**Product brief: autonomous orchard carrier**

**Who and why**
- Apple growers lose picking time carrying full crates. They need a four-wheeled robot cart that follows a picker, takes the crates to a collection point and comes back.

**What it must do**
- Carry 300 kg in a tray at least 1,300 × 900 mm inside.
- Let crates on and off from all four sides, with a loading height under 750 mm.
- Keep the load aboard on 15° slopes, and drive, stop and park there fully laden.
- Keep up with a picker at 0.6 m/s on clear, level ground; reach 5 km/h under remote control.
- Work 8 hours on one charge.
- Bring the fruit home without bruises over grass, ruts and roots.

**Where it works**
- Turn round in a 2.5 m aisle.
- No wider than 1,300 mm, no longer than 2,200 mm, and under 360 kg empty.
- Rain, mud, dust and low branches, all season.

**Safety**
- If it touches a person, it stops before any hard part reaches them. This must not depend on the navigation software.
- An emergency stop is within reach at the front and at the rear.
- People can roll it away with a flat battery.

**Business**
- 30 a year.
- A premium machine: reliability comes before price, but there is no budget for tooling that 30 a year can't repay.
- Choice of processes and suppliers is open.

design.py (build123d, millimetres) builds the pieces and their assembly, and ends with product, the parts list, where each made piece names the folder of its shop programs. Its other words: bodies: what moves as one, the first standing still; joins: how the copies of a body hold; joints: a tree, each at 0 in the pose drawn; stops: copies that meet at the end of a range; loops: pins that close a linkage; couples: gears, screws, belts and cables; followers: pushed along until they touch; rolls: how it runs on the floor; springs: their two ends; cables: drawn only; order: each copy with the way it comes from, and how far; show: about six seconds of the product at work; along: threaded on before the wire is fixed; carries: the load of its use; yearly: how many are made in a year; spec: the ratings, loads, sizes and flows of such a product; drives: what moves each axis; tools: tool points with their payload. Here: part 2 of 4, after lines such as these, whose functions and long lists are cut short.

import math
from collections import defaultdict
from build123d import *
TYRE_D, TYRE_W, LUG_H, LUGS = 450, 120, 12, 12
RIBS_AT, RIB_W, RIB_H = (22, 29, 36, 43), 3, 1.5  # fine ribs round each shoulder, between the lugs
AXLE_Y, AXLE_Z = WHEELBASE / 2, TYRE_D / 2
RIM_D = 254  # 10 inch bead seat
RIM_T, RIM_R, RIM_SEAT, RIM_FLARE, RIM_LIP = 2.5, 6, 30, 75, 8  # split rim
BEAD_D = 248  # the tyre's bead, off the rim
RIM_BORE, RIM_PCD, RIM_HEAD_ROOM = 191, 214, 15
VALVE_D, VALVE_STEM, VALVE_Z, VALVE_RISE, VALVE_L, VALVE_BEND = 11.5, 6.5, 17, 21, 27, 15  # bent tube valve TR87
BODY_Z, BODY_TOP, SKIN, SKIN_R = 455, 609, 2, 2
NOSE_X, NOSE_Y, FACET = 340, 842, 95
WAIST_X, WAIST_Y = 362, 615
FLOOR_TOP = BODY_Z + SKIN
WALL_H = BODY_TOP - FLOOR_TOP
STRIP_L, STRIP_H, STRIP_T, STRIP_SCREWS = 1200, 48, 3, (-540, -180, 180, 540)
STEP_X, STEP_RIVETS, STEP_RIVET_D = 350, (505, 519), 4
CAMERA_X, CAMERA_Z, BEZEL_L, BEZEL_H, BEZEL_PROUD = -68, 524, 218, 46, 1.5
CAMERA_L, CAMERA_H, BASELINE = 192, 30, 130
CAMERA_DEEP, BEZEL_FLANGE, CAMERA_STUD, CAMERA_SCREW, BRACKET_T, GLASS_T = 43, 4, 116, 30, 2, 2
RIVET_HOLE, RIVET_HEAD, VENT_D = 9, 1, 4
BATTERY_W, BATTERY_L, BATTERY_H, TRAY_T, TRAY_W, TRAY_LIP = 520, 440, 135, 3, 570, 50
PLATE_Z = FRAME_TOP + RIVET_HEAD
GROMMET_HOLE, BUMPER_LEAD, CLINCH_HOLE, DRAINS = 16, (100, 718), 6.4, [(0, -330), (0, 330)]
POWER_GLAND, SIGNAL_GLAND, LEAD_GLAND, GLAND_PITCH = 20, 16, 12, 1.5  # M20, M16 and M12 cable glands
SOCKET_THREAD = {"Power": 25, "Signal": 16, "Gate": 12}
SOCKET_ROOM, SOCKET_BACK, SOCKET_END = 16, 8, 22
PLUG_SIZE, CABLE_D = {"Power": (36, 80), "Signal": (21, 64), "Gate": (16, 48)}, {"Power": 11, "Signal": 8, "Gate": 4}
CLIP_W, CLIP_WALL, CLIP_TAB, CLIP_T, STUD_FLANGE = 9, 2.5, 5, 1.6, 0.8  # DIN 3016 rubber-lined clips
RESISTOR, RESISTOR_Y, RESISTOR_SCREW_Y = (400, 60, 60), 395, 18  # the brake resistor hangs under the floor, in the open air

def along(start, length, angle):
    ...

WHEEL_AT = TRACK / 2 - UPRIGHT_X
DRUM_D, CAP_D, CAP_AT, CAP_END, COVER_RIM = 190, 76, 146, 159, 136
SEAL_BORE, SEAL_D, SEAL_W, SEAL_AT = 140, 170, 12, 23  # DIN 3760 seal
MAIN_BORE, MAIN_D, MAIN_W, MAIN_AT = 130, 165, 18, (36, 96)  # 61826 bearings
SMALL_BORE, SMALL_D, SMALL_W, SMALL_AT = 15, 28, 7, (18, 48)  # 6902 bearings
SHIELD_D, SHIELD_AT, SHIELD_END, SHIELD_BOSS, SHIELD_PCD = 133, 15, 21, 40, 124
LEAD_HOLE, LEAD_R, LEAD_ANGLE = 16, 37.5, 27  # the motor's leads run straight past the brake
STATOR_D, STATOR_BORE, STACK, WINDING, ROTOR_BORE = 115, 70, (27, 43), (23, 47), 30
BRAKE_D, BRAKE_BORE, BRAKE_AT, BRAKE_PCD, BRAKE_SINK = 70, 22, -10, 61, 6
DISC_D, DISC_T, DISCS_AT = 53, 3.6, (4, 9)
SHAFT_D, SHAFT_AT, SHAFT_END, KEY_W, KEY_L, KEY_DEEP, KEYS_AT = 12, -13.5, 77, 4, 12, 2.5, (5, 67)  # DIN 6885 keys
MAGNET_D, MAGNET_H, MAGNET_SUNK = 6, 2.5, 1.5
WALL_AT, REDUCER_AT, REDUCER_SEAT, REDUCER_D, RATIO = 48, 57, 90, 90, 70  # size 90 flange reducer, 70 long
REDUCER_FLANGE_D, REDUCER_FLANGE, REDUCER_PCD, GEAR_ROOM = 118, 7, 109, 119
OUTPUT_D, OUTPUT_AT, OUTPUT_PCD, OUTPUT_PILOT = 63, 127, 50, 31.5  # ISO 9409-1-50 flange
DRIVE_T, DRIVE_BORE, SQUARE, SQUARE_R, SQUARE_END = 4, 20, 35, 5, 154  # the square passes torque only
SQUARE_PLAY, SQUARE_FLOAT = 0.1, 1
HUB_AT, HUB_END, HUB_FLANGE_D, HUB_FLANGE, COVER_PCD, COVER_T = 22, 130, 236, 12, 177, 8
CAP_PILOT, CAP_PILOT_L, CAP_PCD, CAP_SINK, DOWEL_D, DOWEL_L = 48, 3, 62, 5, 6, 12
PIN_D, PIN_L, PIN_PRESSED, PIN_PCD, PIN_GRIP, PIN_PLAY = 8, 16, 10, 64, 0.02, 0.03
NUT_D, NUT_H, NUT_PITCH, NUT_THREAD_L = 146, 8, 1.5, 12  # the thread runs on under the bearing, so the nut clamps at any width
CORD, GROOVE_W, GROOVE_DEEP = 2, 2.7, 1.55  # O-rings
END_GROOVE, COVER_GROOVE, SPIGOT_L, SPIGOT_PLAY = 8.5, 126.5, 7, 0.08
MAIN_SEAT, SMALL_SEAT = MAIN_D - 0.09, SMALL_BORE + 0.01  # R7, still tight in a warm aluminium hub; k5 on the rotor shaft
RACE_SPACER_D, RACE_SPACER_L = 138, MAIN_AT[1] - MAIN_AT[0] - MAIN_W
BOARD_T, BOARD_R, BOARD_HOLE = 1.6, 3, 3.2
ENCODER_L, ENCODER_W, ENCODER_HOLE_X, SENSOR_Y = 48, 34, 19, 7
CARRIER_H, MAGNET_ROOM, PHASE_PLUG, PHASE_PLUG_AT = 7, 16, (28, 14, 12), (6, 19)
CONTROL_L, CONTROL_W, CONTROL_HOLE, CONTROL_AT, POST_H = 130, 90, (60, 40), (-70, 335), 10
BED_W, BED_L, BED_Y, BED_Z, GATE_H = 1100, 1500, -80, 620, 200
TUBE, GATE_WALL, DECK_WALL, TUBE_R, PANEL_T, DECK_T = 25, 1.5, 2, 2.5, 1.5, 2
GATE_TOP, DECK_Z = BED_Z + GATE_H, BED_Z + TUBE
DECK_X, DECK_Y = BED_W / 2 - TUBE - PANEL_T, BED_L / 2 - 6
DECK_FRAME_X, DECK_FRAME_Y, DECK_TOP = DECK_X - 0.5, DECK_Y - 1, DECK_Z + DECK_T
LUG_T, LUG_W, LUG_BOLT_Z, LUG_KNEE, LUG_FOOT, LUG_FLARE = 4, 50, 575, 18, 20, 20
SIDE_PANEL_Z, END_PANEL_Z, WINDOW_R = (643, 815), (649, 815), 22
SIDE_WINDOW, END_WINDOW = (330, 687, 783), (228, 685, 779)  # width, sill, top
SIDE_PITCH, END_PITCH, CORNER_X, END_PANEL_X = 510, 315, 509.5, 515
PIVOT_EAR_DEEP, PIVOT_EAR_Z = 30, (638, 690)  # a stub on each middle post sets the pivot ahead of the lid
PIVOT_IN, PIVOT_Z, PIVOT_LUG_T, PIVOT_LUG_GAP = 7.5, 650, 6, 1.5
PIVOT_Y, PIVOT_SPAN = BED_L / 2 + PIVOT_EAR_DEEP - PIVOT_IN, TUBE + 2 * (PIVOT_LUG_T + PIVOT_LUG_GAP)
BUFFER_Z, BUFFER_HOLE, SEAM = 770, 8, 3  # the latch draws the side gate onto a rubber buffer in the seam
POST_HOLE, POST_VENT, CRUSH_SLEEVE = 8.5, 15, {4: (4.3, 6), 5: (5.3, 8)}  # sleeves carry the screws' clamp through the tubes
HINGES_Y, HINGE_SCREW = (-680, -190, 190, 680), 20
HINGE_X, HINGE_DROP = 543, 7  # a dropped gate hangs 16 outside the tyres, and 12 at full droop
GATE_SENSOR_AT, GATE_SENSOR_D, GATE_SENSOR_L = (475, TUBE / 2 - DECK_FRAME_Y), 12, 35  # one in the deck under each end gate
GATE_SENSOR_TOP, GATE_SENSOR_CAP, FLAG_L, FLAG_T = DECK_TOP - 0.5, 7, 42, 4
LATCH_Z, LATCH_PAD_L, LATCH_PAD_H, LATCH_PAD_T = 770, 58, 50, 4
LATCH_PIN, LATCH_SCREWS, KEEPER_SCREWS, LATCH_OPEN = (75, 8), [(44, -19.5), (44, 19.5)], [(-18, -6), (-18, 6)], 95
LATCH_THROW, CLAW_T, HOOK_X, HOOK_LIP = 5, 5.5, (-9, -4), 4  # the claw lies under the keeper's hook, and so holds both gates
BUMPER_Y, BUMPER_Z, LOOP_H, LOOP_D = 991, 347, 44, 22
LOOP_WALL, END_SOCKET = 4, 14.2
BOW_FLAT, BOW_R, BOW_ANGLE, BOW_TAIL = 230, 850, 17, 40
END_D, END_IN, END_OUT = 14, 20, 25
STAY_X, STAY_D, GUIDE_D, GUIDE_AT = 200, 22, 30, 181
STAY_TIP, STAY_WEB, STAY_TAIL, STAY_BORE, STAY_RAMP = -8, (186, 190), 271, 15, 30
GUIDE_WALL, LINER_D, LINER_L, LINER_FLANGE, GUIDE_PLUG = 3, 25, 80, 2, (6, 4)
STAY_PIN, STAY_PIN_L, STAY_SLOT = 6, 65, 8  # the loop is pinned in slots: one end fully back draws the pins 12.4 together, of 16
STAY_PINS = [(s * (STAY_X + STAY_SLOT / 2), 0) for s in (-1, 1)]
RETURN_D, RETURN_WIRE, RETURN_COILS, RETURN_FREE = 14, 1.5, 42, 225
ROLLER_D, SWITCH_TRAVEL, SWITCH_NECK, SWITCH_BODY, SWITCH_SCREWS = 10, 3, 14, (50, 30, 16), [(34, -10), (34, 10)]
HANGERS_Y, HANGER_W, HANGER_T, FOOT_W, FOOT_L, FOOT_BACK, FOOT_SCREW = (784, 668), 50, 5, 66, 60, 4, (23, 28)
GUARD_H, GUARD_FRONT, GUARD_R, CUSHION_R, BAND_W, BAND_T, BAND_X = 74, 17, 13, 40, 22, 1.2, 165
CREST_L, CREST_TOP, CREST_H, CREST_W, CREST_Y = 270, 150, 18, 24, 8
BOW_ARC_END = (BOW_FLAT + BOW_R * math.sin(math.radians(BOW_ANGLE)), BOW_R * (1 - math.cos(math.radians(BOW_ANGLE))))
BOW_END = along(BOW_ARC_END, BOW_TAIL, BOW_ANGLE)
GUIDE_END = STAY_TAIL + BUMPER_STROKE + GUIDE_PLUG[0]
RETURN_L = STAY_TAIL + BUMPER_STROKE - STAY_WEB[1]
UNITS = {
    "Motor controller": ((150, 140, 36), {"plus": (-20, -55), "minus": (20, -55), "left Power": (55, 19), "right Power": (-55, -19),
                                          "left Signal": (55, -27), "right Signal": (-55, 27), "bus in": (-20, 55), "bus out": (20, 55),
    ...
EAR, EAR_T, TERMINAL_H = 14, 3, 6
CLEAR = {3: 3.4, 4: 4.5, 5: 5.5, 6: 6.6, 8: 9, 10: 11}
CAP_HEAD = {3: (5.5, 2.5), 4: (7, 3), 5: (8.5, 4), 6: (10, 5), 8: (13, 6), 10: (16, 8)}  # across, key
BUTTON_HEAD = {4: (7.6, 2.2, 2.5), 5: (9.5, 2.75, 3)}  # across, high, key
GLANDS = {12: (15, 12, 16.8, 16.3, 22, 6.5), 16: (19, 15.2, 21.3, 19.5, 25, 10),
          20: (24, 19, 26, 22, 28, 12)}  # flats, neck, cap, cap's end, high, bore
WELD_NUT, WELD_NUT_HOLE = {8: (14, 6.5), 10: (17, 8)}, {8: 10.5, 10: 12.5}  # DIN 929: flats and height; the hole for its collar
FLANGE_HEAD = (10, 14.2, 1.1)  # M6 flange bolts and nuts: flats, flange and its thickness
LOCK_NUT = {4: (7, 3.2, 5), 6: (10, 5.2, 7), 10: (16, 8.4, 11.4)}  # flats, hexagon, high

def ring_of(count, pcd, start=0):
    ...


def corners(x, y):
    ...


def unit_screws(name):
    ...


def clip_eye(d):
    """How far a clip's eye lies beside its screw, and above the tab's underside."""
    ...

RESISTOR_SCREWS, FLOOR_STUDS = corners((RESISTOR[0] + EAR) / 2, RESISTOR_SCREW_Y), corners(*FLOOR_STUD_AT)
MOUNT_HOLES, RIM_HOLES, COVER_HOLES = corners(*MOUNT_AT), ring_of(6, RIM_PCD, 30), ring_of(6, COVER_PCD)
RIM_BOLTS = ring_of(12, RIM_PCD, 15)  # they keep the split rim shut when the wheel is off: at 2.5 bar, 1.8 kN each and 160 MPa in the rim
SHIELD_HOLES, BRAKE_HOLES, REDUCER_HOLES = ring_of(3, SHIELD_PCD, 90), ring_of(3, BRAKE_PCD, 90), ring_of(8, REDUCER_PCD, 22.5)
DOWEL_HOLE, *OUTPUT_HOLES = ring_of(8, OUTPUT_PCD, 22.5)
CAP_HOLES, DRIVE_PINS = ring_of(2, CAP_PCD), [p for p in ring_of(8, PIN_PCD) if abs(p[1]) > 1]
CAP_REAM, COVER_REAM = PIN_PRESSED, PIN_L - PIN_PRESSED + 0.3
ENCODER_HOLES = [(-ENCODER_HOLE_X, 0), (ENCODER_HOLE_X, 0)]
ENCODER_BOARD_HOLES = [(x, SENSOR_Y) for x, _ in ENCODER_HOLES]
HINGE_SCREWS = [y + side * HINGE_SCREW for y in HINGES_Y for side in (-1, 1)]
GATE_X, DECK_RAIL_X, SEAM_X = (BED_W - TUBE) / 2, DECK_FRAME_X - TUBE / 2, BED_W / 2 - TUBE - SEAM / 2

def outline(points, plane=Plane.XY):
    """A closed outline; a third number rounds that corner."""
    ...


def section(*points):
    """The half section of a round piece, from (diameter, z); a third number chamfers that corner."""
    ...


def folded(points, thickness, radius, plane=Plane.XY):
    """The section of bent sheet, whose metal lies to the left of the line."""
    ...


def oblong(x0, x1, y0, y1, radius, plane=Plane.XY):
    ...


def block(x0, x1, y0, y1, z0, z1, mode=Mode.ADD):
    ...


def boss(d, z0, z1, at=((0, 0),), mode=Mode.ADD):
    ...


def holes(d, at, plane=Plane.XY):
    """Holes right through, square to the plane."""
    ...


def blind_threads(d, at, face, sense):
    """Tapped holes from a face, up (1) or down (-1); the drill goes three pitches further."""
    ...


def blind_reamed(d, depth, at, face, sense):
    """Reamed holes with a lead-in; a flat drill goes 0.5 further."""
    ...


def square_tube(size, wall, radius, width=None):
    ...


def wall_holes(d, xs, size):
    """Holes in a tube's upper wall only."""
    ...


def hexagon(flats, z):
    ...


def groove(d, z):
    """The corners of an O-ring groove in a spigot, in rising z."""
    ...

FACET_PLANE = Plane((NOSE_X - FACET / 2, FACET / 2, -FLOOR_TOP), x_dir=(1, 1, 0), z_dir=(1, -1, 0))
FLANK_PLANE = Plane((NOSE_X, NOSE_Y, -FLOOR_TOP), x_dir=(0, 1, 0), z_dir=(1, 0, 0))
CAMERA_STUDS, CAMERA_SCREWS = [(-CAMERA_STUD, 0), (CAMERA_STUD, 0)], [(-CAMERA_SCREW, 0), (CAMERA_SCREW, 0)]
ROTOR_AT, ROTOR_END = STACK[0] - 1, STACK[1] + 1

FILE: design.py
def make_rotor_shaft():
    """Austenitic stainless, so that it neither shorts the encoder's magnet nor leads the brake's field to it."""
    seat, shoulder = ROTOR_BORE - 0.04, SMALL_BORE + 3.5
    with BuildPart() as part:
        revolve(section((0, SHAFT_AT), (SHAFT_D - 0.02, SHAFT_AT, 0.5), (SHAFT_D - 0.02, SMALL_AT[0] - 1), (SMALL_SEAT, SMALL_AT[0] - 1, 0.5),
                        (SMALL_SEAT, SMALL_AT[0] + SMALL_W), (shoulder, SMALL_AT[0] + SMALL_W),
                        (shoulder, ROTOR_AT), (seat, ROTOR_AT, 0.5), (seat, ROTOR_END), (ROTOR_BORE + 4, ROTOR_END),
                        (ROTOR_BORE + 4, ROTOR_END + 3), (shoulder, ROTOR_END + 3),
                        (shoulder, WALL_AT), (SMALL_SEAT, WALL_AT), (SMALL_SEAT, WALL_AT + SMALL_W + 1, 0.5), (SHAFT_D - 0.02, WALL_AT + SMALL_W + 1),
                        (SHAFT_D - 0.02, SHAFT_END, 0.5), (0, SHAFT_END)), Axis.Z)
        boss(MAGNET_D + 0.1, SHAFT_AT, SHAFT_AT + MAGNET_SUNK, mode=Mode.SUBTRACT)
        with BuildSketch(Plane.YZ.offset(SHAFT_D / 2 - KEY_DEEP)):
            with Locations(*[(0, z) for z in KEYS_AT]):
                SlotOverall(KEY_L, KEY_W, rotation=90)
        extrude(amount=KEY_W, mode=Mode.SUBTRACT)
    return part.part


def make_bearing_spacer():
    with BuildPart() as part:
        revolve(section((MAIN_BORE + 0.2, 0, 0.5), (RACE_SPACER_D, 0, 0.5), (RACE_SPACER_D, RACE_SPACER_L, 0.5),
                        (MAIN_BORE + 0.2, RACE_SPACER_L, 0.5)), Axis.Z)
    return part.part


NUT_HOLE, NUT_HOLES = 4, ring_of(4, (MAIN_BORE + NUT_D) / 2, 45)  # for a pin spanner


def make_bearing_nut(bore=MAIN_BORE):
    with BuildPart() as part:
        revolve(section((bore, 0), (NUT_D - 3, 0), (NUT_D, 1), (NUT_D, NUT_H, 0.5), (bore, NUT_H)), Axis.Z)
        holes(NUT_HOLE, NUT_HOLES)
    return part.part


RIM_FACE = WHEEL_AT - RIM_T


def make_hub():
    shoulder, inner = MAIN_D - 8, MAIN_AT[0] + MAIN_W
    with BuildPart() as part:
        revolve(section((SEAL_D, HUB_AT, 0.8), (DRUM_D, HUB_AT, 1), (DRUM_D, RIM_FACE - HUB_FLANGE), (HUB_FLANGE_D, RIM_FACE - HUB_FLANGE, 1),
                        (HUB_FLANGE_D, RIM_FACE, 1),
                        (DRUM_D, RIM_FACE), (DRUM_D, HUB_END, 0.5), (MAIN_SEAT, HUB_END, 0.8), (MAIN_SEAT, MAIN_AT[1]), (shoulder, MAIN_AT[1]),
                        (shoulder, inner), (MAIN_SEAT, inner),
                        (MAIN_SEAT, SEAL_AT + SEAL_W, 0.5), (SEAL_D, SEAL_AT + SEAL_W)), Axis.Z)
        holes(8, RIM_HOLES)
        holes(RIM_HEAD_ROOM, RIM_BOLTS)
        blind_threads(5, COVER_HOLES, HUB_END, -1)
    return part.part


def make_hub_cover():
    spigot, start, web, rebate = MAIN_SEAT - SPIGOT_PLAY, HUB_END - SPIGOT_L, CAP_AT - COVER_T, CAP_PILOT + 2 * GROOVE_W
    with BuildPart() as part:
        revolve(section((CAP_PILOT, web), (CAP_D, web), (MAIN_D - 14, HUB_END), (MAIN_D - 14, start), (spigot, start, 0.5),
                        *groove(spigot, COVER_GROOVE), (spigot, HUB_END), (DRUM_D, HUB_END, 0.5), (DRUM_D, COVER_RIM, 1), (MAIN_D - 3, COVER_RIM),
                        (CAP_D + 14, CAP_AT), (rebate, CAP_AT), (rebate, CAP_AT - GROOVE_DEEP), (CAP_PILOT, CAP_AT - GROOVE_DEEP)), Axis.Z)
        holes(CLEAR[5], COVER_HOLES)
        blind_reamed(PIN_D + PIN_PLAY, COVER_REAM, DRIVE_PINS, CAP_AT, -1)
        holes(4, CAP_HOLES)
    return part.part


def make_drive_flange():
    """It is screwed to the reducer. Its square floats in the hub cap, so the hub's two bearings alone locate the wheel."""
    half, face = (SQUARE - SQUARE_PLAY) / 2, OUTPUT_AT + DRIVE_T
    with BuildPart() as part:
        revolve(section((0, OUTPUT_AT - 3), (OUTPUT_PILOT - 0.03, OUTPUT_AT - 3, 0.5), (OUTPUT_PILOT - 0.03, OUTPUT_AT), (OUTPUT_D, OUTPUT_AT, 0.3),
                        (OUTPUT_D, face, 0.3), (0, face)), Axis.Z)
        extrude(oblong(-half, half, -half, half, SQUARE_R + 0.5, Plane.XY.offset(face)), SQUARE_END - face)
        chamfer(part.edges().group_by(Axis.Z)[-1], 0.5)
        for d, at in ((DRIVE_BORE, [(0, 0)]), (CLEAR[6], OUTPUT_HOLES), (DOWEL_D, [DOWEL_HOLE])):
            holes(d, at, Plane.XY.offset(face))
    return part.part


def make_hub_cap():
    """It drives the hub cover by six pins. With its two screws out and the cap off, the wheel rolls free for towing"""
    start, pilot = CAP_AT - CAP_PILOT_L, CAP_PILOT - SPIGOT_PLAY
    with BuildPart() as part:
        revolve(section((0, start), (pilot, start, 0.3), (pilot, CAP_AT), (CAP_D, CAP_AT, 1), (CAP_D, CAP_END, 2), (CAP_D - 16, CAP_END),
                        (CAP_D - 22, CAP_END - 1.5), (0, CAP_END - 1.5)), Axis.Z)
        extrude(oblong(-SQUARE / 2, SQUARE / 2, -SQUARE / 2, SQUARE / 2, SQUARE_R), SQUARE_END + SQUARE_FLOAT, mode=Mode.SUBTRACT)
        blind_reamed(PIN_D - PIN_GRIP, CAP_REAM, DRIVE_PINS, CAP_AT, 1)
        holes(CLEAR[4], CAP_HOLES, Plane.XY.offset(CAP_END))
        boss(8, CAP_END - CAP_SINK, CAP_END, CAP_HOLES, Mode.SUBTRACT)
    return part.part


def make_encoder_board():
    with BuildPart() as part:
        extrude(oblong(-ENCODER_L / 2, ENCODER_L / 2, -ENCODER_W / 2, ENCODER_W / 2, BOARD_R), BOARD_T)
        holes(BOARD_HOLE, ENCODER_BOARD_HOLES)
    return part.part


ENCODER_AT, PHASE_PLUG_Z = BRAKE_AT - CARRIER_H - BOARD_T, BRAKE_AT - 2 - PHASE_PLUG[2] / 2


def make_encoder_carrier():
    """On the brake's back: it centres the board, shuts the turning magnet away from the leads, and clips the phase plug."""
    (x, y), (_, width, high), top = PHASE_PLUG_AT, PHASE_PLUG, BRAKE_AT - CARRIER_H
    floor, barb = PHASE_PLUG_Z + high / 2, PHASE_PLUG_Z - high / 2
    jaw = [(width / 2 + 1.5, BRAKE_AT), (width / 2 + 1.5, barb - 2), (width / 2 + 0.3, barb - 2), (width / 2 - 0.5, barb - 0.4), (width / 2 - 0.5, barb),
           (width / 2, barb), (width / 2, floor)]
    with BuildPart() as part:
        extrude(oblong(-ENCODER_L / 2, ENCODER_L / 2, -9.5, 9.5, BOARD_R, Plane.XY.offset(top)), CARRIER_H)
        boss(BRAKE_BORE - 0.2, BRAKE_AT - 1, BRAKE_AT + 2)
        block(x - 8, x + 8, 0, y, floor, BRAKE_AT)
        extrude(outline([(y + v, z) for v, z in jaw] + [(y - v, z) for v, z in jaw[::-1]], Plane.YZ.offset(x)), 8, both=True)
        holes(MAGNET_ROOM, [(0, 0)])
        holes(CLEAR[3], ENCODER_HOLES)
    return part.part


def make_lead_bush():
    bore, seat, end = LEAD_HOLE - 2, LEAD_HOLE + 0.3, SHIELD_AT - SHIELD_END
    with BuildPart() as part:
        revolve(section((bore, 1), (LEAD_HOLE + 3, 1), (LEAD_HOLE + 3, 0), (seat, 0), (seat, end, 0.5), (bore, end)), Axis.Z)
    return part.part


def make_phase_plug():
    with BuildPart() as part:
        Box(*PHASE_PLUG)
    return part.part


def rim_line(offset):
    """Corners of the rim's tyre side, or of a line that far inside the metal."""
    knee = (RIM_D / 2 - offset, RIM_SEAT + (RIM_R + offset) * math.tan(math.radians(RIM_FLARE / 2)))
    return [(RIM_BORE / 2, offset), (RIM_D / 2 - offset, offset), knee, along(knee, knee[1] - RIM_SEAT + RIM_LIP, 90 - RIM_FLARE)]


def make_rim_half():
    with BuildPart() as part:
        revolve(folded(rim_line(0), RIM_T, RIM_R, Plane.XZ), Axis.Z)
        holes(CLEAR[8], RIM_HOLES)
        holes(CLEAR[6], RIM_BOLTS)
        with BuildSketch(Plane.YZ.offset(RIM_D / 2 - 3 * RIM_T)):
            with Locations((0, VALVE_Z)):
                Circle(VALVE_D / 2)
        extrude(amount=4 * RIM_T, mode=Mode.SUBTRACT)
    return part.part


def tyre_lug(hand):
    """A hooked lug from one shoulder to the middle; its root lies in the carcass."""
    top, side = TYRE_D / 2, TYRE_W / 2
    half = [(top + 1, 16), (top - 13, side - 6), (top - 22, side), (top - 42, side), (top - 53, side - 9)]
    plan = [(48, side + 2), (26, side + 2), (15, 35), (-11, 16, 8), (-12, -11, 7), (11, -12, 7), (16, 11), (34, 28)]
    with BuildPart() as part:
        extrude(outline(half + [(r, -w) for r, w in half[::-1]], Plane.XZ), side, both=True)
        extrude(outline([(s, hand * w, *r) for s, w, *r in plan], Plane.YZ), TYRE_D, dir=(1, 0, 0), mode=Mode.INTERSECT)
        Cylinder(top, 2 * TYRE_W, rotation=(0, 0, 180), mode=Mode.INTERSECT)
    return part.part


def make_tyre():
    crown, side, seat, (*_, lip) = TYRE_D / 2 - LUG_H, TYRE_W / 2, BEAD_D / 2, rim_line(0)
    toe, shoulder = (seat, RIM_SEAT - 4), (crown - 10, side - 15)
    tread = [shoulder, (crown - 4.5, 32), (crown - 1.5, 20), (crown, 6), (crown, 0)]
    air = [(crown - 9, 14), (crown - 18, side - 22), (178, side - 12), (seat + 12, toe[1] + 2), (seat - 1, toe[1])]
    with BuildPart() as part:
        with BuildSketch(Plane.XZ):
            with BuildLine():
                FilletPolyline((seat, 0), along(lip, (seat - lip[0]) / math.sin(math.radians(RIM_FLARE)), 90 - RIM_FLARE), lip, radius=RIM_R)
                ThreePointArc(lip, (175, side - 4), shoulder)
                Polyline(*tread)
                mirror(about=Plane.XZ)
            make_face()
        revolve(axis=Axis.Z)
        for w in RIBS_AT:
            r = next(a[0] + (b[0] - a[0]) * (a[1] - w) / (a[1] - b[1]) for a, b in zip(tread, tread[1:]) if w > b[1])
            for z in (-w - RIB_W / 2, w - RIB_W / 2):
                revolve(outline([(r - 2, z), (r + RIB_H, z), (r + RIB_H, z + RIB_W), (r - 2, z + RIB_W)], Plane.XZ), Axis.Z)
        for hand, start in ((1, 0), (-1, 180 / LUGS)):
            lug = tyre_lug(hand)
            with PolarLocations(0, LUGS, start):
                add(lug)
        revolve(outline(air + [(r, -w) for r, w in air[::-1]], Plane.XZ), Axis.Z, mode=Mode.SUBTRACT)
    return part.part


def make_tyre_valve():
    """From the rim's seat it bends outward, toward -x, and ends beyond the hub's drum."""
    with BuildPart() as part:
        with BuildLine(Plane.XZ) as stem:
            FilletPolyline((0, 0), (0, -VALVE_RISE), (-VALVE_L, -VALVE_RISE), radius=VALVE_BEND)
        with BuildSketch():
            Circle(VALVE_STEM / 2)
        sweep(path=stem.wire())
        boss(VALVE_STEM, 0, 2)
        boss(VALVE_D, 2, 2.8)
        with Locations((4.5 - VALVE_L, 0, -VALVE_RISE)):
            Cylinder(3.85, 9, rotation=(0, 90, 0))
    return part.part


def make_valve_base():
    bore, seat = VALVE_STEM + 0.05, VALVE_D + 0.2
    with BuildPart() as part:
        revolve(section((bore, 2), (15, 2), (15, 0), (seat, 0), (seat, -1.2, 0.4), (bore, -1.2)), Axis.Z)
    return part.part


def make_rim_plug():
    with BuildPart() as part:
        revolve(section((0, 1.5), (15, 1.5, 1), (15, 0), (VALVE_D, 0), (VALVE_D, -RIM_T), (13, -RIM_T - 0.3), (10, -5), (0, -5)), Axis.Z)
    return part.part


def make_stator():
    with BuildPart() as part:
        boss(STATOR_D, *STACK)
        boss(STATOR_D - 6, *WINDING)
        holes(STATOR_BORE, [(0, 0)])
    return part.part


def make_rotor():
    with BuildPart() as part:
        boss(STATOR_BORE - 1.2, ROTOR_AT, ROTOR_END)
        holes(ROTOR_BORE, [(0, 0)])
    return part.part


def keyed_bore(z0, z1):
    boss(SHAFT_D, z0, z1, mode=Mode.SUBTRACT)
    block(0, SHAFT_D / 2 + 1.8, -KEY_W / 2, KEY_W / 2, z0, z1, Mode.SUBTRACT)


def make_brake():
    with BuildPart() as part:
        revolve(section((BRAKE_BORE, BRAKE_AT), (BRAKE_D, BRAKE_AT, 0.5), (BRAKE_D, SHIELD_AT), (BRAKE_BORE, SHIELD_AT)), Axis.Z)
        for z in DISCS_AT:
            boss(DISC_D + 1, z - 0.2, z + DISC_T + 0.2, mode=Mode.SUBTRACT)
        holes(CLEAR[4], BRAKE_HOLES)
        boss(7.6, BRAKE_AT, BRAKE_AT + BRAKE_SINK, BRAKE_HOLES, Mode.SUBTRACT)
        boss(3, BRAKE_AT, BRAKE_AT + 7, ENCODER_HOLES, Mode.SUBTRACT)
    return part.part


def make_brake_disc():
    with BuildPart() as part:
        boss(BRAKE_BORE - 1, KEYS_AT[0] - KEY_L / 2, SHIELD_AT - 1)
        for z in DISCS_AT:
            boss(DISC_D, z, z + DISC_T)
        keyed_bore(BRAKE_AT, SHIELD_AT)
    return part.part


CARRIER_AT, CARRIER_END = REDUCER_SEAT + 2, OUTPUT_AT - 14


def make_reducer_case():
    body, face, nose = REDUCER_D - 0.03, REDUCER_SEAT + REDUCER_FLANGE, OUTPUT_AT - 6
    with BuildPart() as part:
        revolve(section((26, REDUCER_AT), (body, REDUCER_AT, 1), (body, REDUCER_SEAT), (REDUCER_FLANGE_D, REDUCER_SEAT, 0.5), (REDUCER_FLANGE_D, face),
                        (body, face), (body, nose, 1), (OUTPUT_D + 0.2, nose), (OUTPUT_D + 0.2, CARRIER_END + 0.1), (72.2, CARRIER_END + 0.1),
                        (72.2, CARRIER_AT - 0.1), (32, CARRIER_AT - 0.1), (32, CARRIER_AT - 8.1), (26, CARRIER_AT - 8.1)), Axis.Z)
        holes(CLEAR[5], REDUCER_HOLES)
    return part.part


def make_reducer_input():
    with BuildPart() as part:
        boss(25.8, REDUCER_AT, CARRIER_AT - 8)
        boss(31, CARRIER_AT - 8, CARRIER_AT - 0.2)
        keyed_bore(REDUCER_AT, SHAFT_END + 0.5)
    return part.part


def make_reducer_output():
    with BuildPart() as part:
        boss(72, CARRIER_AT, CARRIER_END)
        boss(OUTPUT_D, CARRIER_AT, OUTPUT_AT)
        boss(6, OUTPUT_AT - 12, OUTPUT_AT, OUTPUT_HOLES, Mode.SUBTRACT)
        boss(DOWEL_D, OUTPUT_AT + DRIVE_T - DOWEL_L, OUTPUT_AT, [DOWEL_HOLE], Mode.SUBTRACT)
        boss(OUTPUT_PILOT, OUTPUT_AT - 6, OUTPUT_AT, mode=Mode.SUBTRACT)
    return part.part


def make_ring(bore, d, width):
    """A bearing's ring, a sleeve or a collar."""
    with BuildPart() as part:
        boss(d, 0, width)
        holes(bore, [(0, 0)])
    return part.part


def make_hub_seal():
    with BuildPart() as part:
        revolve(section((SEAL_BORE, 0), (SEAL_D + 0.4, 0), (SEAL_D + 0.4, SEAL_W, 0.5), (SEAL_D - 6, SEAL_W), (SEAL_D - 6, 3), (SEAL_BORE + 8, 3),
                        (SEAL_BORE + 6, SEAL_W - 2), (SEAL_BORE - 0.8, SEAL_W - 4), (SEAL_BORE + 2, 3)), Axis.Z)
    return part.part


def make_o_ring(bore, cord=CORD):
    with BuildPart() as part:
        Torus((bore + cord) / 2, cord / 2)
    return part.part


def make_key():
    with BuildPart() as part:
        with BuildSketch(Plane.YZ):
            SlotOverall(KEY_L, KEY_W, rotation=90)
        extrude(amount=KEY_W)
    return part.part


def make_pin(d, length, edge=0.3):
    with BuildPart() as part:
        revolve(section((0, 0), (d, 0, edge), (d, length, edge), (0, length)), Axis.Z)
    return part.part


# ======== Tray and gates: tubes lie along x
def make_deck():
    with BuildPart() as part:
        extrude(oblong(-DECK_X, DECK_X, -DECK_Y, DECK_Y, 2), DECK_T)
        holes(CLEAR[5], [(x, y) for x in (-DECK_RAIL_X, DECK_RAIL_X) for y in HINGE_SCREWS])
        holes(GATE_SENSOR_D + 1, corners(*GATE_SENSOR_AT)[::2])
    return part.part

def make_deck_rail():
    with BuildPart() as part:
        extrude(square_tube(TUBE, DECK_WALL, TUBE_R), DECK_FRAME_Y, both=True)
        holes(CRUSH_SLEEVE[5][1], [(x, 0) for x in HINGE_SCREWS])
    return part.part


def make_deck_bearer():
    with BuildPart() as part:
        extrude(square_tube(TUBE, DECK_WALL, TUBE_R), DECK_FRAME_X - TUBE, both=True)
        wall_holes(VENT_D, [0], TUBE)
    return part.part


def make_deck_end_tube():
    with BuildPart() as part:
        extrude(square_tube(TUBE, DECK_WALL, TUBE_R), DECK_FRAME_X - TUBE, both=True)
        wall_holes(VENT_D, [0], TUBE)
        holes(GATE_SENSOR_D, [(GATE_SENSOR_AT[0], 0)])
    return part.part


def make_deck_lug():
    """Its foot is flared, so that the tray finds the pads as it is let down."""
    top, fork, knee = BED_Z - LUG_BOLT_Z, TUBE / 2 + 0.2, (-LUG_KNEE, 0)
    with BuildPart() as part:
        extrude(folded([along(knee, LUG_FOOT, 180 - LUG_FLARE), knee, (top + TUBE - 5, 0)], LUG_T, LUG_T, Plane.YZ), LUG_W / 2, both=True)
        block(-fork, fork, top, top + TUBE, 0, LUG_T, Mode.SUBTRACT)
        holes(CLEAR[10], [(0, 0)])
    return part.part


def make_pivot_lug():
    """About the pivot; x points to the deck."""
    root, top, foot = PIVOT_Y - DECK_FRAME_Y, DECK_Z - PIVOT_Z, BED_Z + 2 - PIVOT_Z
    with BuildPart() as part:
        extrude(outline([(-10, 10, 9), (-10, -8, 9), (14, foot, 9), (root, foot), (root, top), (17, top, 3), (8, 10, 6)]), PIVOT_LUG_T)
        holes(POST_HOLE, [(0, 0)])
    return part.part


def gate_panel(half, edges, window, pitch):
    width, low, high = window[0], window[1] - BED_Z, window[2] - BED_Z
    with BuildPart() as part:
        extrude(oblong(-half, half, edges[0] - BED_Z, edges[1] - BED_Z, 2), PANEL_T)
        for x in (-pitch, 0, pitch):
            extrude(outline([(x - width / 2, low, 2), (x + width / 2, low, 2), (x + width / 2, high, WINDOW_R), (x - width / 2, high, WINDOW_R)]),
                    PANEL_T, mode=Mode.SUBTRACT)
    return part.part


def make_side_panel():
    return gate_panel(BED_L / 2 - TUBE - 3.5, SIDE_PANEL_Z, SIDE_WINDOW, SIDE_PITCH)


def make_end_panel():
    return gate_panel(END_PANEL_X, END_PANEL_Z, END_WINDOW, END_PITCH)


def gate_tube(start, end, one_wall=None, bores=(), width=TUBE):
    """one_wall: (diameter, x) of a hole in the upper wall; bores: (diameter, places, plane) of holes right through."""
    with BuildPart() as part:
        extrude(Pos(start, 0, 0) * square_tube(TUBE, GATE_WALL, TUBE_R, width), end - start)
        if one_wall:
            wall_holes(one_wall[0], [one_wall[1]], TUBE)
        for bore in bores:
            holes(*bore)
    return part.part


def make_side_top_rail():
    return gate_tube(TUBE - BED_L / 2, BED_L / 2 - TUBE, one_wall=(VENT_D, 0))


def make_side_bottom_rail():
    return gate_tube(TUBE - BED_L / 2, BED_L / 2 - TUBE, bores=[(CRUSH_SLEEVE[5][1], [(x, 0) for x in HINGE_SCREWS])])


KEEPER_HOLES = [(LATCH_Z - BED_Z + up, GATE_X - SEAM_X + x) for x, up in KEEPER_SCREWS]


def make_side_end_post():
    return gate_tube(0, GATE_H, bores=[(CRUSH_SLEEVE[4][1], KEEPER_HOLES, Plane.XZ)])


def make_side_post():
    return gate_tube(0, GATE_H - 2 * TUBE, one_wall=(VENT_D, POST_VENT))


def make_end_top_rail():
    return gate_tube(TUBE / 2 - CORNER_X, CORNER_X - TUBE / 2, one_wall=(VENT_D, 0))


def make_corner_post():
    return gate_tube(0, GATE_TOP - DECK_TOP, one_wall=(BUFFER_HOLE, BUFFER_Z - DECK_TOP))


def make_end_post():
    return gate_tube(0, GATE_TOP - TUBE - END_PANEL_Z[0])


EAR_PIVOT = (PIVOT_Z - PIVOT_EAR_Z[0], PIVOT_IN - PIVOT_EAR_DEEP / 2)


def make_pivot_ear():
    return gate_tube(0, PIVOT_EAR_Z[1] - PIVOT_EAR_Z[0], bores=[(POST_HOLE, [EAR_PIVOT])], width=PIVOT_EAR_DEEP)


def make_gate_flag():
    """The gate sensor's target."""
    with BuildPart() as part:
        extrude(oblong(-FLAG_L, 0, 0, TUBE, 2), FLAG_T)
    return part.part


def make_gate_buffer():
    with BuildPart() as part:
        revolve(section((0, SEAM + 0.3), (16, SEAM + 0.3, 1.5), (16, 0), (BUFFER_HOLE, 0), (BUFFER_HOLE, -GATE_WALL), (BUFFER_HOLE + 1.5, -GATE_WALL - 0.3),
                        (BUFFER_HOLE - 2, -5), (0, -5)), Axis.Z)
    return part.part


LATCH_PAD_AT = SEAM_X - CORNER_X + TUBE / 2


def make_latch_pad():
    with BuildPart() as part:
        extrude(oblong(LATCH_PAD_AT, LATCH_PAD_AT + LATCH_PAD_L, -LATCH_PAD_H / 2, LATCH_PAD_H / 2, 2), -LATCH_PAD_T)
        holes(4, LATCH_SCREWS)
    return part.part


HINGE_FIXED_SCREWS, HINGE_MOVING_SCREWS = ([(x - HINGE_X, y) for y in (-HINGE_SCREW, HINGE_SCREW)] for x in (DECK_RAIL_X, GATE_X))


def make_hinge_leaf():
    """The half under the deck, about its pin. It is cranked under the flap, which meets the crank's end at 180 degrees."""
    with BuildPart() as part:
        extrude(oblong(-44, -20.5, -28, 28, 3), HINGE_DROP)
        block(-27, -20.5, -25, 25, -HINGE_DROP, 0)
        block(-27, -HINGE_DROP, -25, 25, -HINGE_DROP, -0.5)
        block(-HINGE_DROP, 0, -6, 6, 0.5 - HINGE_DROP, -0.5)
        Cylinder(HINGE_DROP - 0.5, 12, rotation=(90, 0, 0))
        holes(8.1, [(0, 0)], Plane.XZ)
        holes(5, HINGE_FIXED_SCREWS)
    return part.part


def make_hinge_flap():
    with BuildPart() as part:
        extrude(oblong(-15, HINGE_DROP, -28, 28, 3), HINGE_DROP)
        Cylinder(HINGE_DROP - 0.5, 28, rotation=(90, 0, 0))
        block(-HINGE_DROP, 8, -6.2, 6.2, -8, 8, Mode.SUBTRACT)
        Cylinder(4, 28, rotation=(90, 0, 0))
        holes(5, HINGE_MOVING_SCREWS)
    return part.part


def make_latch_base():
    """x runs from the seam between the gates toward the end gate's middle, z outward."""
    (x, z), ear = LATCH_PIN, LATCH_SCREWS[0][0]
    with BuildPart() as part:
        extrude(outline([(x - LATCH_THROW - 4, 0), (x + 4, 0), (x + 4, z + 4, 3.9), (x - LATCH_THROW - 4, z + 4, 3.9)], Plane.XZ), 17, both=True)
        block(x - LATCH_THROW - 5, x + 5, -15.1, 15.1, 2, z + 5, Mode.SUBTRACT)
        extrude(oblong(4, x + 7, -13, 13, 2), 2)
        extrude(oblong(ear - 6, ear + 6, -LATCH_PAD_H / 2 + 1, LATCH_PAD_H / 2 - 1, 4), 2)
        block(4, 9, -9, 9, 2, z - CLAW_T / 2)  # the claw's rest
        block(x - 1, x + 4, -10, 10, 2, 2.45)  # the open lever's stop
        with BuildSketch(Plane.XZ):
            with Locations((x - LATCH_THROW / 2, z)):
                SlotCenterToCenter(LATCH_THROW, 4.1)
        extrude(amount=18, both=True, mode=Mode.SUBTRACT)
        holes(CLEAR[4], LATCH_SCREWS)
    return part.part


def make_latch_lever():
    x, z = LATCH_PIN
    with BuildPart() as part:
        extrude(folded([(15, 4.5), (15, z + 6), (-15, z + 6), (-15, 4.5)], 1.5, 0.5, Plane.YZ.offset(24)), x + 5 - 24, dir=(1, 0, 0))
        chamfer(part.edges().filter_by(Axis.Y).group_by(Axis.Z)[0].group_by(Axis.X)[-1], 1.5)
        extrude(folded([(11, 5), (11, z + 6), (-11, z + 6), (-11, 5)], 1.5, 0.5, Plane.YZ.offset(3)), 22, dir=(1, 0, 0))
        extrude(oblong(HOOK_X[0] - HOOK_LIP, 20, -10, 10, 2, Plane.XY.offset(z - CLAW_T / 2)), CLAW_T)
        block(HOOK_X[0], HOOK_X[1] + LATCH_THROW + 1, -5.5, 5.5, 0, z + 6, Mode.SUBTRACT)
        block(46, 49, -10, 10, z, z + 6, Mode.SUBTRACT)
        with Locations((x, 0, z)):
            Cylinder(2, 35, rotation=(90, 0, 0))
    return part.part


def make_latch_keeper():
    (face, back), under = HOOK_X, LATCH_PIN[1] + CLAW_T / 2 + 0.05
    hook = [(face, 0), (back, 0), (back, under + 3, 2), (face - HOOK_LIP, under + 3, 1), (face - HOOK_LIP, under), (face, under)]
    with BuildPart() as part:
        extrude(oblong(-25, -3, -11, 11, 2), 2.5)
        extrude(outline(hook, Plane.XZ), 5, both=True)
        holes(CLEAR[4], KEEPER_SCREWS)
    return part.part


# ======== Bumper: the origin is the loop's middle, +y points to the body
def bow():
    flip = lambda p: (-p[0], p[1])
    with BuildLine() as line:
        Line(flip(BOW_END), flip(BOW_ARC_END))
        RadiusArc(flip(BOW_ARC_END), (-BOW_FLAT, 0), -BOW_R)
        Line((-BOW_FLAT, 0), (BOW_FLAT, 0))
        RadiusArc((BOW_FLAT, 0), BOW_ARC_END, -BOW_R)
        Line(BOW_ARC_END, BOW_END)
    return line.wire()


BOW_START = Plane((-BOW_END[0], BOW_END[1], 0), x_dir=(*along((0, 0), 1, 90 - BOW_ANGLE), 0), z_dir=(*along((0, 0), 1, -BOW_ANGLE), 0))


def dee(half, front, radius, back=LOOP_D / 2):
    return [(back, half), (-front, half, radius), (-front, -half, radius), (back, -half)]


def make_bumper_tube():
    with BuildPart() as part:
        with BuildSketch(BOW_START):
            Circle(LOOP_D / 2)
            Circle(LOOP_D / 2 - LOOP_WALL, mode=Mode.SUBTRACT)
        sweep(path=bow())
        with BuildSketch(BOW_START, Plane(BOW_END, z_dir=along((0, 0), -1, BOW_ANGLE))):
            Circle(END_SOCKET / 2)
        extrude(amount=END_IN + 2, mode=Mode.SUBTRACT)
        holes(STAY_PIN, STAY_PINS)
    return part.part


def make_bumper_end():
    with BuildPart() as part:
        with BuildLine(Plane.XZ) as path:
            Line((-END_IN, LOOP_H / 2), (END_OUT, LOOP_H / 2))
            ThreePointArc((END_OUT, LOOP_H / 2), (END_OUT + LOOP_H / 2, 0), (END_OUT, -LOOP_H / 2))
            Line((END_OUT, -LOOP_H / 2), (-END_IN, -LOOP_H / 2))
        with BuildSketch(Plane.YZ.offset(-END_IN)):
            with Locations((0, LOOP_H / 2)):
                Circle(END_D / 2)
        sweep(path=path.wire())
    return part.part


RAMP_D = STAY_BORE + 2
RAMP_L = (STAY_D - RAMP_D) / 2 / math.tan(math.radians(STAY_RAMP))
ROLLER_X = (STAY_D + ROLLER_D) / 2 - SWITCH_TRAVEL
SWITCH_AT = STAY_TAIL + (ROLLER_D / 2 - (ROLLER_X - RAMP_D / 2) * math.cos(math.radians(STAY_RAMP))) / math.sin(math.radians(STAY_RAMP))
SWITCH_FACE = 26  # from the stay's axis


def make_bumper_stay():
    """Along z from the loop toward the body, x inboard. The ramp at its tail presses the switch, and its shank keeps it pressed."""
    tip, neck = LOOP_H - LOOP_D - 0.4, LOOP_D / 2 + 3
    with BuildPart() as part:
        revolve(section((STAY_BORE, STAY_TIP), (tip, STAY_TIP, 1), (tip, neck), (STAY_D, neck + 1), (STAY_D, STAY_TAIL - RAMP_L), (RAMP_D, STAY_TAIL),
                        (STAY_BORE, STAY_TAIL), (STAY_BORE, STAY_WEB[1]), (CLEAR[8], STAY_WEB[1]), (CLEAR[8], STAY_WEB[0]), (STAY_BORE, STAY_WEB[0])),
                Axis.Z)
        with BuildSketch(Plane.XZ):
            SlotCenterToCenter(STAY_SLOT, STAY_PIN + 0.2)
        extrude(amount=STAY_D, both=True, mode=Mode.SUBTRACT)
    return part.part


def make_stay_guide():
    with BuildPart() as part:
        boss(GUIDE_D, GUIDE_AT, GUIDE_END)
        holes(GUIDE_D - 2 * GUIDE_WALL, [(0, 0)], Plane.XY.offset(GUIDE_END))
        boss(LINER_D, GUIDE_AT, GUIDE_AT + LINER_L + 1, mode=Mode.SUBTRACT)
        with Locations((GUIDE_D / 2, 0, SWITCH_AT)):
            Cylinder((SWITCH_NECK + 0.5) / 2, GUIDE_D, rotation=(0, 90, 0), mode=Mode.SUBTRACT)
    return part.part


def make_guide_liner():
    """Its flange wipes the stay."""
    bore, seat, face, end = STAY_D + 0.3, LINER_D + 0.08, GUIDE_AT - LINER_FLANGE, GUIDE_AT + LINER_L
    with BuildPart() as part:
        revolve(section((bore, face), (GUIDE_D - 2, face, 0.5), (GUIDE_D - 2, GUIDE_AT), (seat, GUIDE_AT), (seat, end, 0.5), (bore, end)), Axis.Z)
    return part.part


def make_guide_plug():
    (spigot, head), seat = GUIDE_PLUG, GUIDE_D - 2 * GUIDE_WALL - 0.3
    with BuildPart() as part:
        revolve(section((8, -spigot), (seat, -spigot, 0.5), (seat, 0), (GUIDE_D, 0, 1.5), (GUIDE_D, head, 0.5), (8, head)), Axis.Z)
    return part.part


def make_return_spring():
    return make_ring(RETURN_D - 2 * RETURN_WIRE, RETURN_D, RETURN_L)


def make_switch_plate():
    with BuildPart() as part:
        extrude(outline([(-21, -21, 20), (SWITCH_SCREWS[0][0] + 10, -21, 6), (SWITCH_SCREWS[0][0] + 10, 21, 6), (-21, 21, 20)]), HANGER_T)
        holes(GUIDE_D + 0.4, [(0, 0)])
        holes(4, SWITCH_SCREWS)
    return part.part


def make_bumper_switch():
    """About the stay's axis; it lies along x."""
    length, width, thick = SWITCH_BODY
    with BuildPart() as part:
        extrude(oblong(SWITCH_FACE, SWITCH_FACE + length, -width / 2, width / 2, 2), thick / 2, both=True)
        with BuildSketch(Plane.YZ.offset(ROLLER_X)):
            Circle(SWITCH_NECK / 2)
        extrude(amount=SWITCH_FACE - ROLLER_X)
        for d, start, end in ((11, ROLLER_X, SWITCH_FACE + 2), (13, SWITCH_FACE + 2, SWITCH_FACE + 9)):
            with BuildSketch(Plane.YZ.offset(start)):
                Circle(d / 2)
            extrude(amount=end - start, mode=Mode.SUBTRACT)
        holes(CLEAR[4], SWITCH_SCREWS)
    return part.part


def make_switch_plunger():
    with BuildPart() as part:
        with Locations((ROLLER_X, 0, 0)):
            Cylinder(ROLLER_D / 2, 4, rotation=(90, 0, 0))
        for d, start in ((10.9, ROLLER_X), (12.8, SWITCH_FACE + 2.5)):
            with BuildSketch(Plane.YZ.offset(start)):
                Circle(d / 2)
            extrude(amount=SWITCH_FACE + 4 - start)
    return part.part


HANGER_TOP = BODY_Z - HANGER_T - BUMPER_Z


def make_hanger():
    with BuildPart() as part:
        extrude(outline([(-HANGER_W / 2, -30, 22), (HANGER_W / 2, -30, 22), (HANGER_W / 2, HANGER_TOP), (-HANGER_W / 2, HANGER_TOP)]), HANGER_T)
        holes(GUIDE_D + 0.4, [(0, 0)])
    return part.part


def make_hanger_foot():
    with BuildPart() as part:
        extrude(oblong(-FOOT_W / 2, FOOT_W / 2, FOOT_BACK - FOOT_L, FOOT_BACK, 3), HANGER_T)
        holes(CLEAR[8], [(x, -FOOT_SCREW[1]) for x in (-FOOT_SCREW[0], FOOT_SCREW[0])])
    return part.part


def make_hanger_gusset():
    with BuildPart() as part:
        extrude(outline([(0, 0), (0, -55), (5, -55), (42, -5), (42, 0)]), HANGER_T)
    return part.part


def make_bumper_guard():
    half, inner = GUARD_H / 2, dee((LOOP_H + LOOP_D) / 2, LOOP_D / 2, LOOP_D / 2)
    outer = dee(half, GUARD_FRONT, GUARD_R)
    with BuildPart() as part:
        sweep(outline(outer[:2] + [(-GUARD_FRONT, 3), (3 - GUARD_FRONT, 0), (-GUARD_FRONT, -3)] + outer[2:] + inner[::-1], BOW_START), bow())
    return part.part


def make_bumper_cushion():
    with BuildPart() as part:
        extrude(outline(dee(CUSHION_R, CUSHION_R, CUSHION_R - 2) + dee(GUARD_H / 2, GUARD_FRONT, GUARD_R)[::-1], Plane.YZ), BOW_FLAT, both=True)
    return part.part


def make_crest_pad():
    hump = [(-CREST_L / 2, 0), (CREST_L / 2, 0), (CREST_L / 2, 2), (CREST_TOP / 2, CREST_H, 150), (-CREST_TOP / 2, CREST_H, 150), (-CREST_L / 2, 2)]
    with BuildPart() as part:
        extrude(outline(hump, Plane.XZ), CREST_W / 2, both=True)
        extrude(oblong(-CREST_W / 2, CREST_W / 2, -CREST_H, CREST_H, 9, Plane.YZ), CREST_L, both=True, mode=Mode.INTERSECT)
    return part.part


def make_band(half, front, radius):
    with BuildPart() as part:
        extrude(outline(dee(half + BAND_T, front + BAND_T, radius + BAND_T, LOOP_D / 2 + BAND_T), Plane.YZ), BAND_W / 2, both=True)
        extrude(outline(dee(half, front, radius), Plane.YZ), BAND_W, both=True, mode=Mode.SUBTRACT)
    return part.part


# ======== Electrical units
BATTERY_PLUS, BATTERY_MINUS, BATTERY_PORT_Z = 60, -110, 120


def make_battery():
    with BuildPart() as part:
        extrude(oblong(-BATTERY_W / 2, BATTERY_W / 2, -BATTERY_L / 2, BATTERY_L / 2, 8), BATTERY_H)
        with Locations(*[(x, y * (BATTERY_L / 2 + 4), BATTERY_PORT_Z) for x in (BATTERY_PLUS, BATTERY_MINUS) for y in (-1, 1)]):
            Cylinder(10, 8, rotation=(90, 0, 0))
    return part.part


def make_unit(name):
    """A cased unit on a base with ears, its terminals on top."""
    (length, width, height), terminals = UNITS[name]
    with BuildPart() as part:
        extrude(oblong(-length / 2 - EAR, length / 2 + EAR, -width / 2, width / 2, 3), EAR_T)
        extrude(oblong(-length / 2, length / 2, -width / 2, width / 2, 3), height)
        if width > 100:
            for x in range(-35, 36, 10):
                block(x - 3, x + 3, -38, 38, height - 10, height, Mode.SUBTRACT)
        boss(12, height, height + TERMINAL_H, terminals.values())
        holes(CLEAR[4], unit_screws(name))
    return part.part


def make_brake_resistor():
    """A finned case with a lead out of each end."""
    length, width, height = RESISTOR
    with BuildPart() as part:
        extrude(oblong(-length / 2 - EAR, length / 2 + EAR, -width / 2, width / 2, 3), EAR_T)
        extrude(oblong(-length / 2, length / 2, -width / 2, width / 2, 3), height)
        with Locations(*[(0, s * width / 2, z) for s in (-1, 1) for z in range(9, height - 4, 7)]):
            Box(length, 16, 4, mode=Mode.SUBTRACT)
        holes(CLEAR[5], RESISTOR_SCREWS)
    return part.part


def make_gate_sensor():
    """Its lead leaves the end cap sideways, close under the deck."""
    cap, end = GATE_SENSOR_D - 2, -GATE_SENSOR_L - GATE_SENSOR_CAP
    with BuildPart() as part:
        revolve(section((0, 0), (GATE_SENSOR_D, 0, 0.5), (GATE_SENSOR_D, -GATE_SENSOR_L, 0.5), (cap, -GATE_SENSOR_L), (cap, end, 1), (0, end)), Axis.Z)
    return part.part


def make_clip(d):
    """About its screw; the cable runs along y."""
    beside, above = clip_eye(d)
    with BuildPart() as part:
        block(-beside, CLIP_TAB, -CLIP_W / 2, CLIP_W / 2, 0, CLIP_T)
        with Locations((-beside, 0, above)):
            Cylinder(above, CLIP_W, rotation=(90, 0, 0))
        holes(d, [(-beside, above)], Plane.XZ)
        holes(CLEAR[4], [(0, 0)])
    return part.part


def make_camera():
    with BuildPart() as part:
        with BuildSketch():
            SlotOverall(CAMERA_L, CAMERA_H)
        extrude(amount=-CAMERA_DEEP)
        lenses = [(-BASELINE / 2, 0), (BASELINE / 2, 0)]
        boss(20, -2.5, 0, lenses, Mode.SUBTRACT)
        boss(11, -3, -0.5, lenses)
        boss(4, -CAMERA_DEEP, 8 - CAMERA_DEEP, CAMERA_SCREWS, Mode.SUBTRACT)
    return part.part


STOP_COLLAR, BARREL = 14, 32


def make_stop_button():
    with BuildPart() as part:
        revolve(section((0, -BARREL), (22, -BARREL, 1), (22, STOP_COLLAR), (28, STOP_COLLAR), (28, STOP_COLLAR + 5), (40, STOP_COLLAR + 6),
                        (40, STOP_COLLAR + 15, 2.5), (0, STOP_COLLAR + 18)), Axis.Z)
    return part.part


def make_push_button():
    with BuildPart() as part:
        revolve(section((0, -BARREL), (22, -BARREL, 1), (22, 0), (28, 0), (28, 7, 2), (19, 7), (19, 5), (17, 5), (17, 8, 1), (0, 8)), Axis.Z)
    return part.part


def make_release_key():
    with BuildPart() as part:
        revolve(section((0, -BARREL), (22, -BARREL, 1), (22, 0), (28, 0), (28, 7, 2), (19, 7), (19, 14, 1), (0, 14)), Axis.Z)
        block(-1, 1, -4, 4, 0, 14, Mode.SUBTRACT)
    return part.part


def make_port_fitting(d, height, barrel=BARREL):
    """A socket under its cap, the breaker under its boot, the breather or the antenna."""
    with BuildPart() as part:
        revolve(section((0, -barrel), (22, -barrel, 1), (22, 0), (d, 0), (d, height, 2), (0, height)), Axis.Z)
    return part.part


def make_isolator():
    with BuildPart() as part:
        extrude(oblong(-28, 28, -24, 24, 6, Plane.XY.offset(-SKIN)), -30)
        boss(22, -SKIN, 10)
        block(-10, 10, -3, 3, 10, 28)
        boss(12, -SKIN - 30, -SKIN - 36, [(-15, 0), (15, 0)])
    return part.part


def make_grommet(wall, bore):
    with BuildPart() as part:
        revolve(section((bore, -1.5), (GROMMET_HOLE + 2, -1.5, 0.6), (GROMMET_HOLE + 2, 0), (GROMMET_HOLE, 0), (GROMMET_HOLE, wall),
                        (GROMMET_HOLE + 6, wall), (GROMMET_HOLE + 6, wall + 2, 1), (bore, wall + 2)), Axis.Z)
    return part.part


def make_drain():
    with BuildPart() as part:
        boss(LEAD_GLAND, -8, 0)
        extrude(hexagon(17, 0), 7)
    return part.part


def make_gland(d):
    flats, neck, cap, cap_end, high, bore = GLANDS[d]
    with BuildPart() as part:
        revolve(section((0, -8), (d, -8), (d, 0), (neck, 0), (neck, 5.5), (cap, 5.5), (cap, cap_end), (neck, high), (0, high)), Axis.Z)
        extrude(hexagon(flats, 0), 3.5)
        holes(bore, [(0, 0)])
    return part.part


def make_drive_socket(kind):
    with BuildPart() as part:
        boss(SOCKET_THREAD[kind], -SOCKET_BACK, SOCKET_END)
        extrude(hexagon(SOCKET_THREAD[kind] + 5, 0), 4)
    return part.part


def make_drive_plug(kind):
    (d, end), bore = PLUG_SIZE[kind], SOCKET_THREAD[kind]
    with BuildPart() as part:
        revolve(section((bore, 8), (d, 8, 1), (d, 32, 1), (d - 3, 32), (d - 3, end - 10), (CABLE_D[kind] + 6, end), (0, end), (0, SOCKET_END),
                        (bore, SOCKET_END)), Axis.Z)
    return part.part


# ======== Fasteners
def make_cap_screw(d, length):
    across, key = CAP_HEAD[d]
    with BuildPart() as part:
        revolve(section((0, -length), (d, -length, min(0.12 * d, 0.6)), (d, 0), (across, 0), (across, d, 0.09 * d), (0, d)), Axis.Z)
        extrude(hexagon(key, d), -0.55 * d, mode=Mode.SUBTRACT)
    return part.part


def make_button_screw(d, length):
    across, high, key = BUTTON_HEAD[d]
    with BuildPart() as part:
        revolve(section((0, -length), (d, -length, 0.12 * d), (d, 0), (across, 0), (across, 0.15 * high), (0.75 * across, 0.7 * high),
                        (0.42 * across, high), (0, high)), Axis.Z)
        extrude(hexagon(key, high), -0.6 * high, mode=Mode.SUBTRACT)
    return part.part


def make_gate_pivot_screw():
    with BuildPart() as part:
        revolve(section((0, 5.5), (13, 5.5, 0.7), (13, 0), (8, 0), (8, -PIVOT_SPAN), (6, -PIVOT_SPAN), (6, -PIVOT_SPAN - 11, 0.6),
                        (0, -PIVOT_SPAN - 11)), Axis.Z)
        extrude(hexagon(4, 5.5), -3.3, mode=Mode.SUBTRACT)
    return part.part


def make_lock_nut(d):
    flats, hex_h, high = LOCK_NUT[d]
    with BuildPart() as part:
        extrude(hexagon(flats, 0), hex_h)
        boss(0.9 * flats, hex_h, high)
        holes(d, [(0, 0)])
    return part.part


def make_flange_bolt(length):
    flats, flange, thick = FLANGE_HEAD
    with BuildPart() as part:
        revolve(section((0, -length), (6, -length, 0.6), (6, 0), (flange, 0), (flange, thick), (flats - 1, 2 * thick), (0, 2 * thick)), Axis.Z)
        extrude(hexagon(flats, 0), 6.6)
    return part.part


def make_flange_nut():
    flats, flange, thick = FLANGE_HEAD
    with BuildPart() as part:
        revolve(section((0, 0), (flange, 0), (flange, thick), (flats - 1, 2 * thick), (flats - 1, 9), (0, 9)), Axis.Z)
        extrude(hexagon(flats, 0), 6.6)
        holes(6, [(0, 0)])
    return part.part


def make_nut(d, flats, high):
    with BuildPart() as part:
        extrude(hexagon(flats, 0), high)
        holes(d, [(0, 0)])
    return part.part


def make_weld_nut(d):
    flats, high = WELD_NUT[d]
    with BuildPart() as part:
        extrude(hexagon(flats, 0), high - 1)
        boss(WELD_NUT_HOLE[d] - 0.1, -1, 0)
        holes(d, [(0, 0)])
    return part.part


def make_step_rivet():
    d = STEP_RIVET_D
    with BuildPart() as part:
        revolve(section((0, 1.5), (d, 1.5), (2 * d, 0.4), (2 * d, 0), (d, 0), (d, -8, 0.5), (0, -8)), Axis.Z)
    return part.part


def make_rivet_nut():
    with BuildPart() as part:
        revolve(section((6, RIVET_HEAD), (13, RIVET_HEAD), (13, 0), (RIVET_HOLE, 0), (RIVET_HOLE, -12, 0.5), (6, -12)), Axis.Z)
    return part.part


def make_clinch_nut():
    with BuildPart() as part:
        revolve(section((5, 2), (8.7, 2), (8.7, 0), (6.4, 0), (6.4, -0.9), (5, -0.9)), Axis.Z)
    return part.part


def make_weld_stud(d, length):
    with BuildPart() as part:
        revolve(section((0, 0), (d + 1.5, 0), (d + 1.5, STUD_FLANGE), (d, STUD_FLANGE), (d, length, 0.4), (0, length)), Axis.Z)
    return part.part


def make_board_post():
    with BuildPart() as part:
        extrude(hexagon(5.5, 0), POST_H)
        boss(3, -5, 0)
        boss(3, POST_H - 7, POST_H, mode=Mode.SUBTRACT)
    return part.part


# ======== Where the copies go, and in what order
places, bodies = defaultdict(list), {"chassis": []}
joins, joints, stops, loops, couples, followers, springs, drives, wheels, cables = ([] for _ in range(10))
HERE, ABOUT, FLIP, TO_X, TO_Y, TO_FRONT, UPRIGHT = Location(), Rot(0, 0, 180), Rot(180, 0, 0), Rot(0, 90, 0), Rot(-90, 0, 0), Rot(90, 0,
    0), Rot(0, -90, 0)
ON_SIDE, ALONG_Y = Plane.YZ.location, Rot(0, 0, 90)
UP, DOWN, OUT, IN, BACK, AHEAD = (0, 0, 1), (0, 0, -1), (1, 0, 0), (-1, 0, 0), (0, 1, 0), (0, -1, 0)
CORNERS = {f"{end} {side}": Pos(0, y, 0) * turn for end, y in (("front", -AXLE_Y), ("rear", AXLE_Y))
           for side, turn in (("left", HERE), ("right", ABOUT))}
ENDS, SIDES = {"front": HERE, "rear": ABOUT}, {"left": HERE, "right": ABOUT}
BAYS = {"front": ABOUT * Pos(0, 0, PLATE_Z), "rear": Pos(0, 0, PLATE_Z)}
BED, BELLY = Pos(0, BED_Y, 0), Pos(0, RESISTOR_Y, BODY_Z) * FLIP
STRIP_SPOTS = [(y, FLOOR_TOP + STRIP_H / 2) for y in STRIP_SCREWS]


def point(frame, *at):
    return [round(v, 3) for v in (frame * Pos(*at)).position]


def way(frame, direction):
    return [round(b - a, 4) for a, b in zip(frame.position, (frame * Pos(*direction)).position)]


def place(name, at, body="chassis"):
    places[name].append(at)
    bodies.setdefault(body, []).append(copy := f"{name}-{len(places[name])}")
    return copy


def several(name, frame, spots, z=0, turn=HERE, body="chassis"):
    return [place(name, frame * Pos(x, y, z) * turn, body) for x, y in spots]


def listed(copies):
    return [copies] if isinstance(copies, str) else list(copies)


def put(copies, frame=None, direction=UP, travel=40):
    return {"put": listed(copies)} | ({} if frame is None else {"from": way(frame, direction), "travel": travel})


def lowered(copies, frame, direction, travel):
    """Let down into the open body, then pushed home."""
    return {"put": listed(copies), "path": [[travel * v for v in way(frame, direction)], [0, 0, WALL_H]]}


def group(name, steps, frame, direction, travel):
    return [{"group": name, "steps": steps}, put("@" + name, frame, direction, travel)]


def join(how, these, those):
    joins.extend([a, b, how] for a in listed(these) for b in listed(those))


def hinge(name, on, moves, frame, at, axis, **more):
    joints.append({"name": name, "type": "hinge", "on": on, "moves": moves, "at": point(frame, *at), "axis": way(frame, axis), **more})


def slide(name, on, moves, frame, at, axis, **more):
    joints.append({"name": name, "type": "slide", "on": on, "moves": moves, "at": point(frame, *at), "axis": way(frame, axis), **more})


def side_of(end, sign):
    return "left" if (sign > 0) == (end == "front") else "right"


def nose(end):
    return ENDS[end] * Pos(0, -NOSE_Y, FLOOR_TOP)


def camera_place(end):
    return nose(end) * Pos(CAMERA_X, SKIN, CAMERA_Z - FLOOR_TOP) * TO_FRONT


def facet(end):
    return nose(end) * FACET_PLANE.location


def flank(end):
    return nose(end) * FLANK_PLANE.location


def side_face(side):
    return SIDES[side] * Pos(WAIST_X, 0, 0) * ON_SIDE
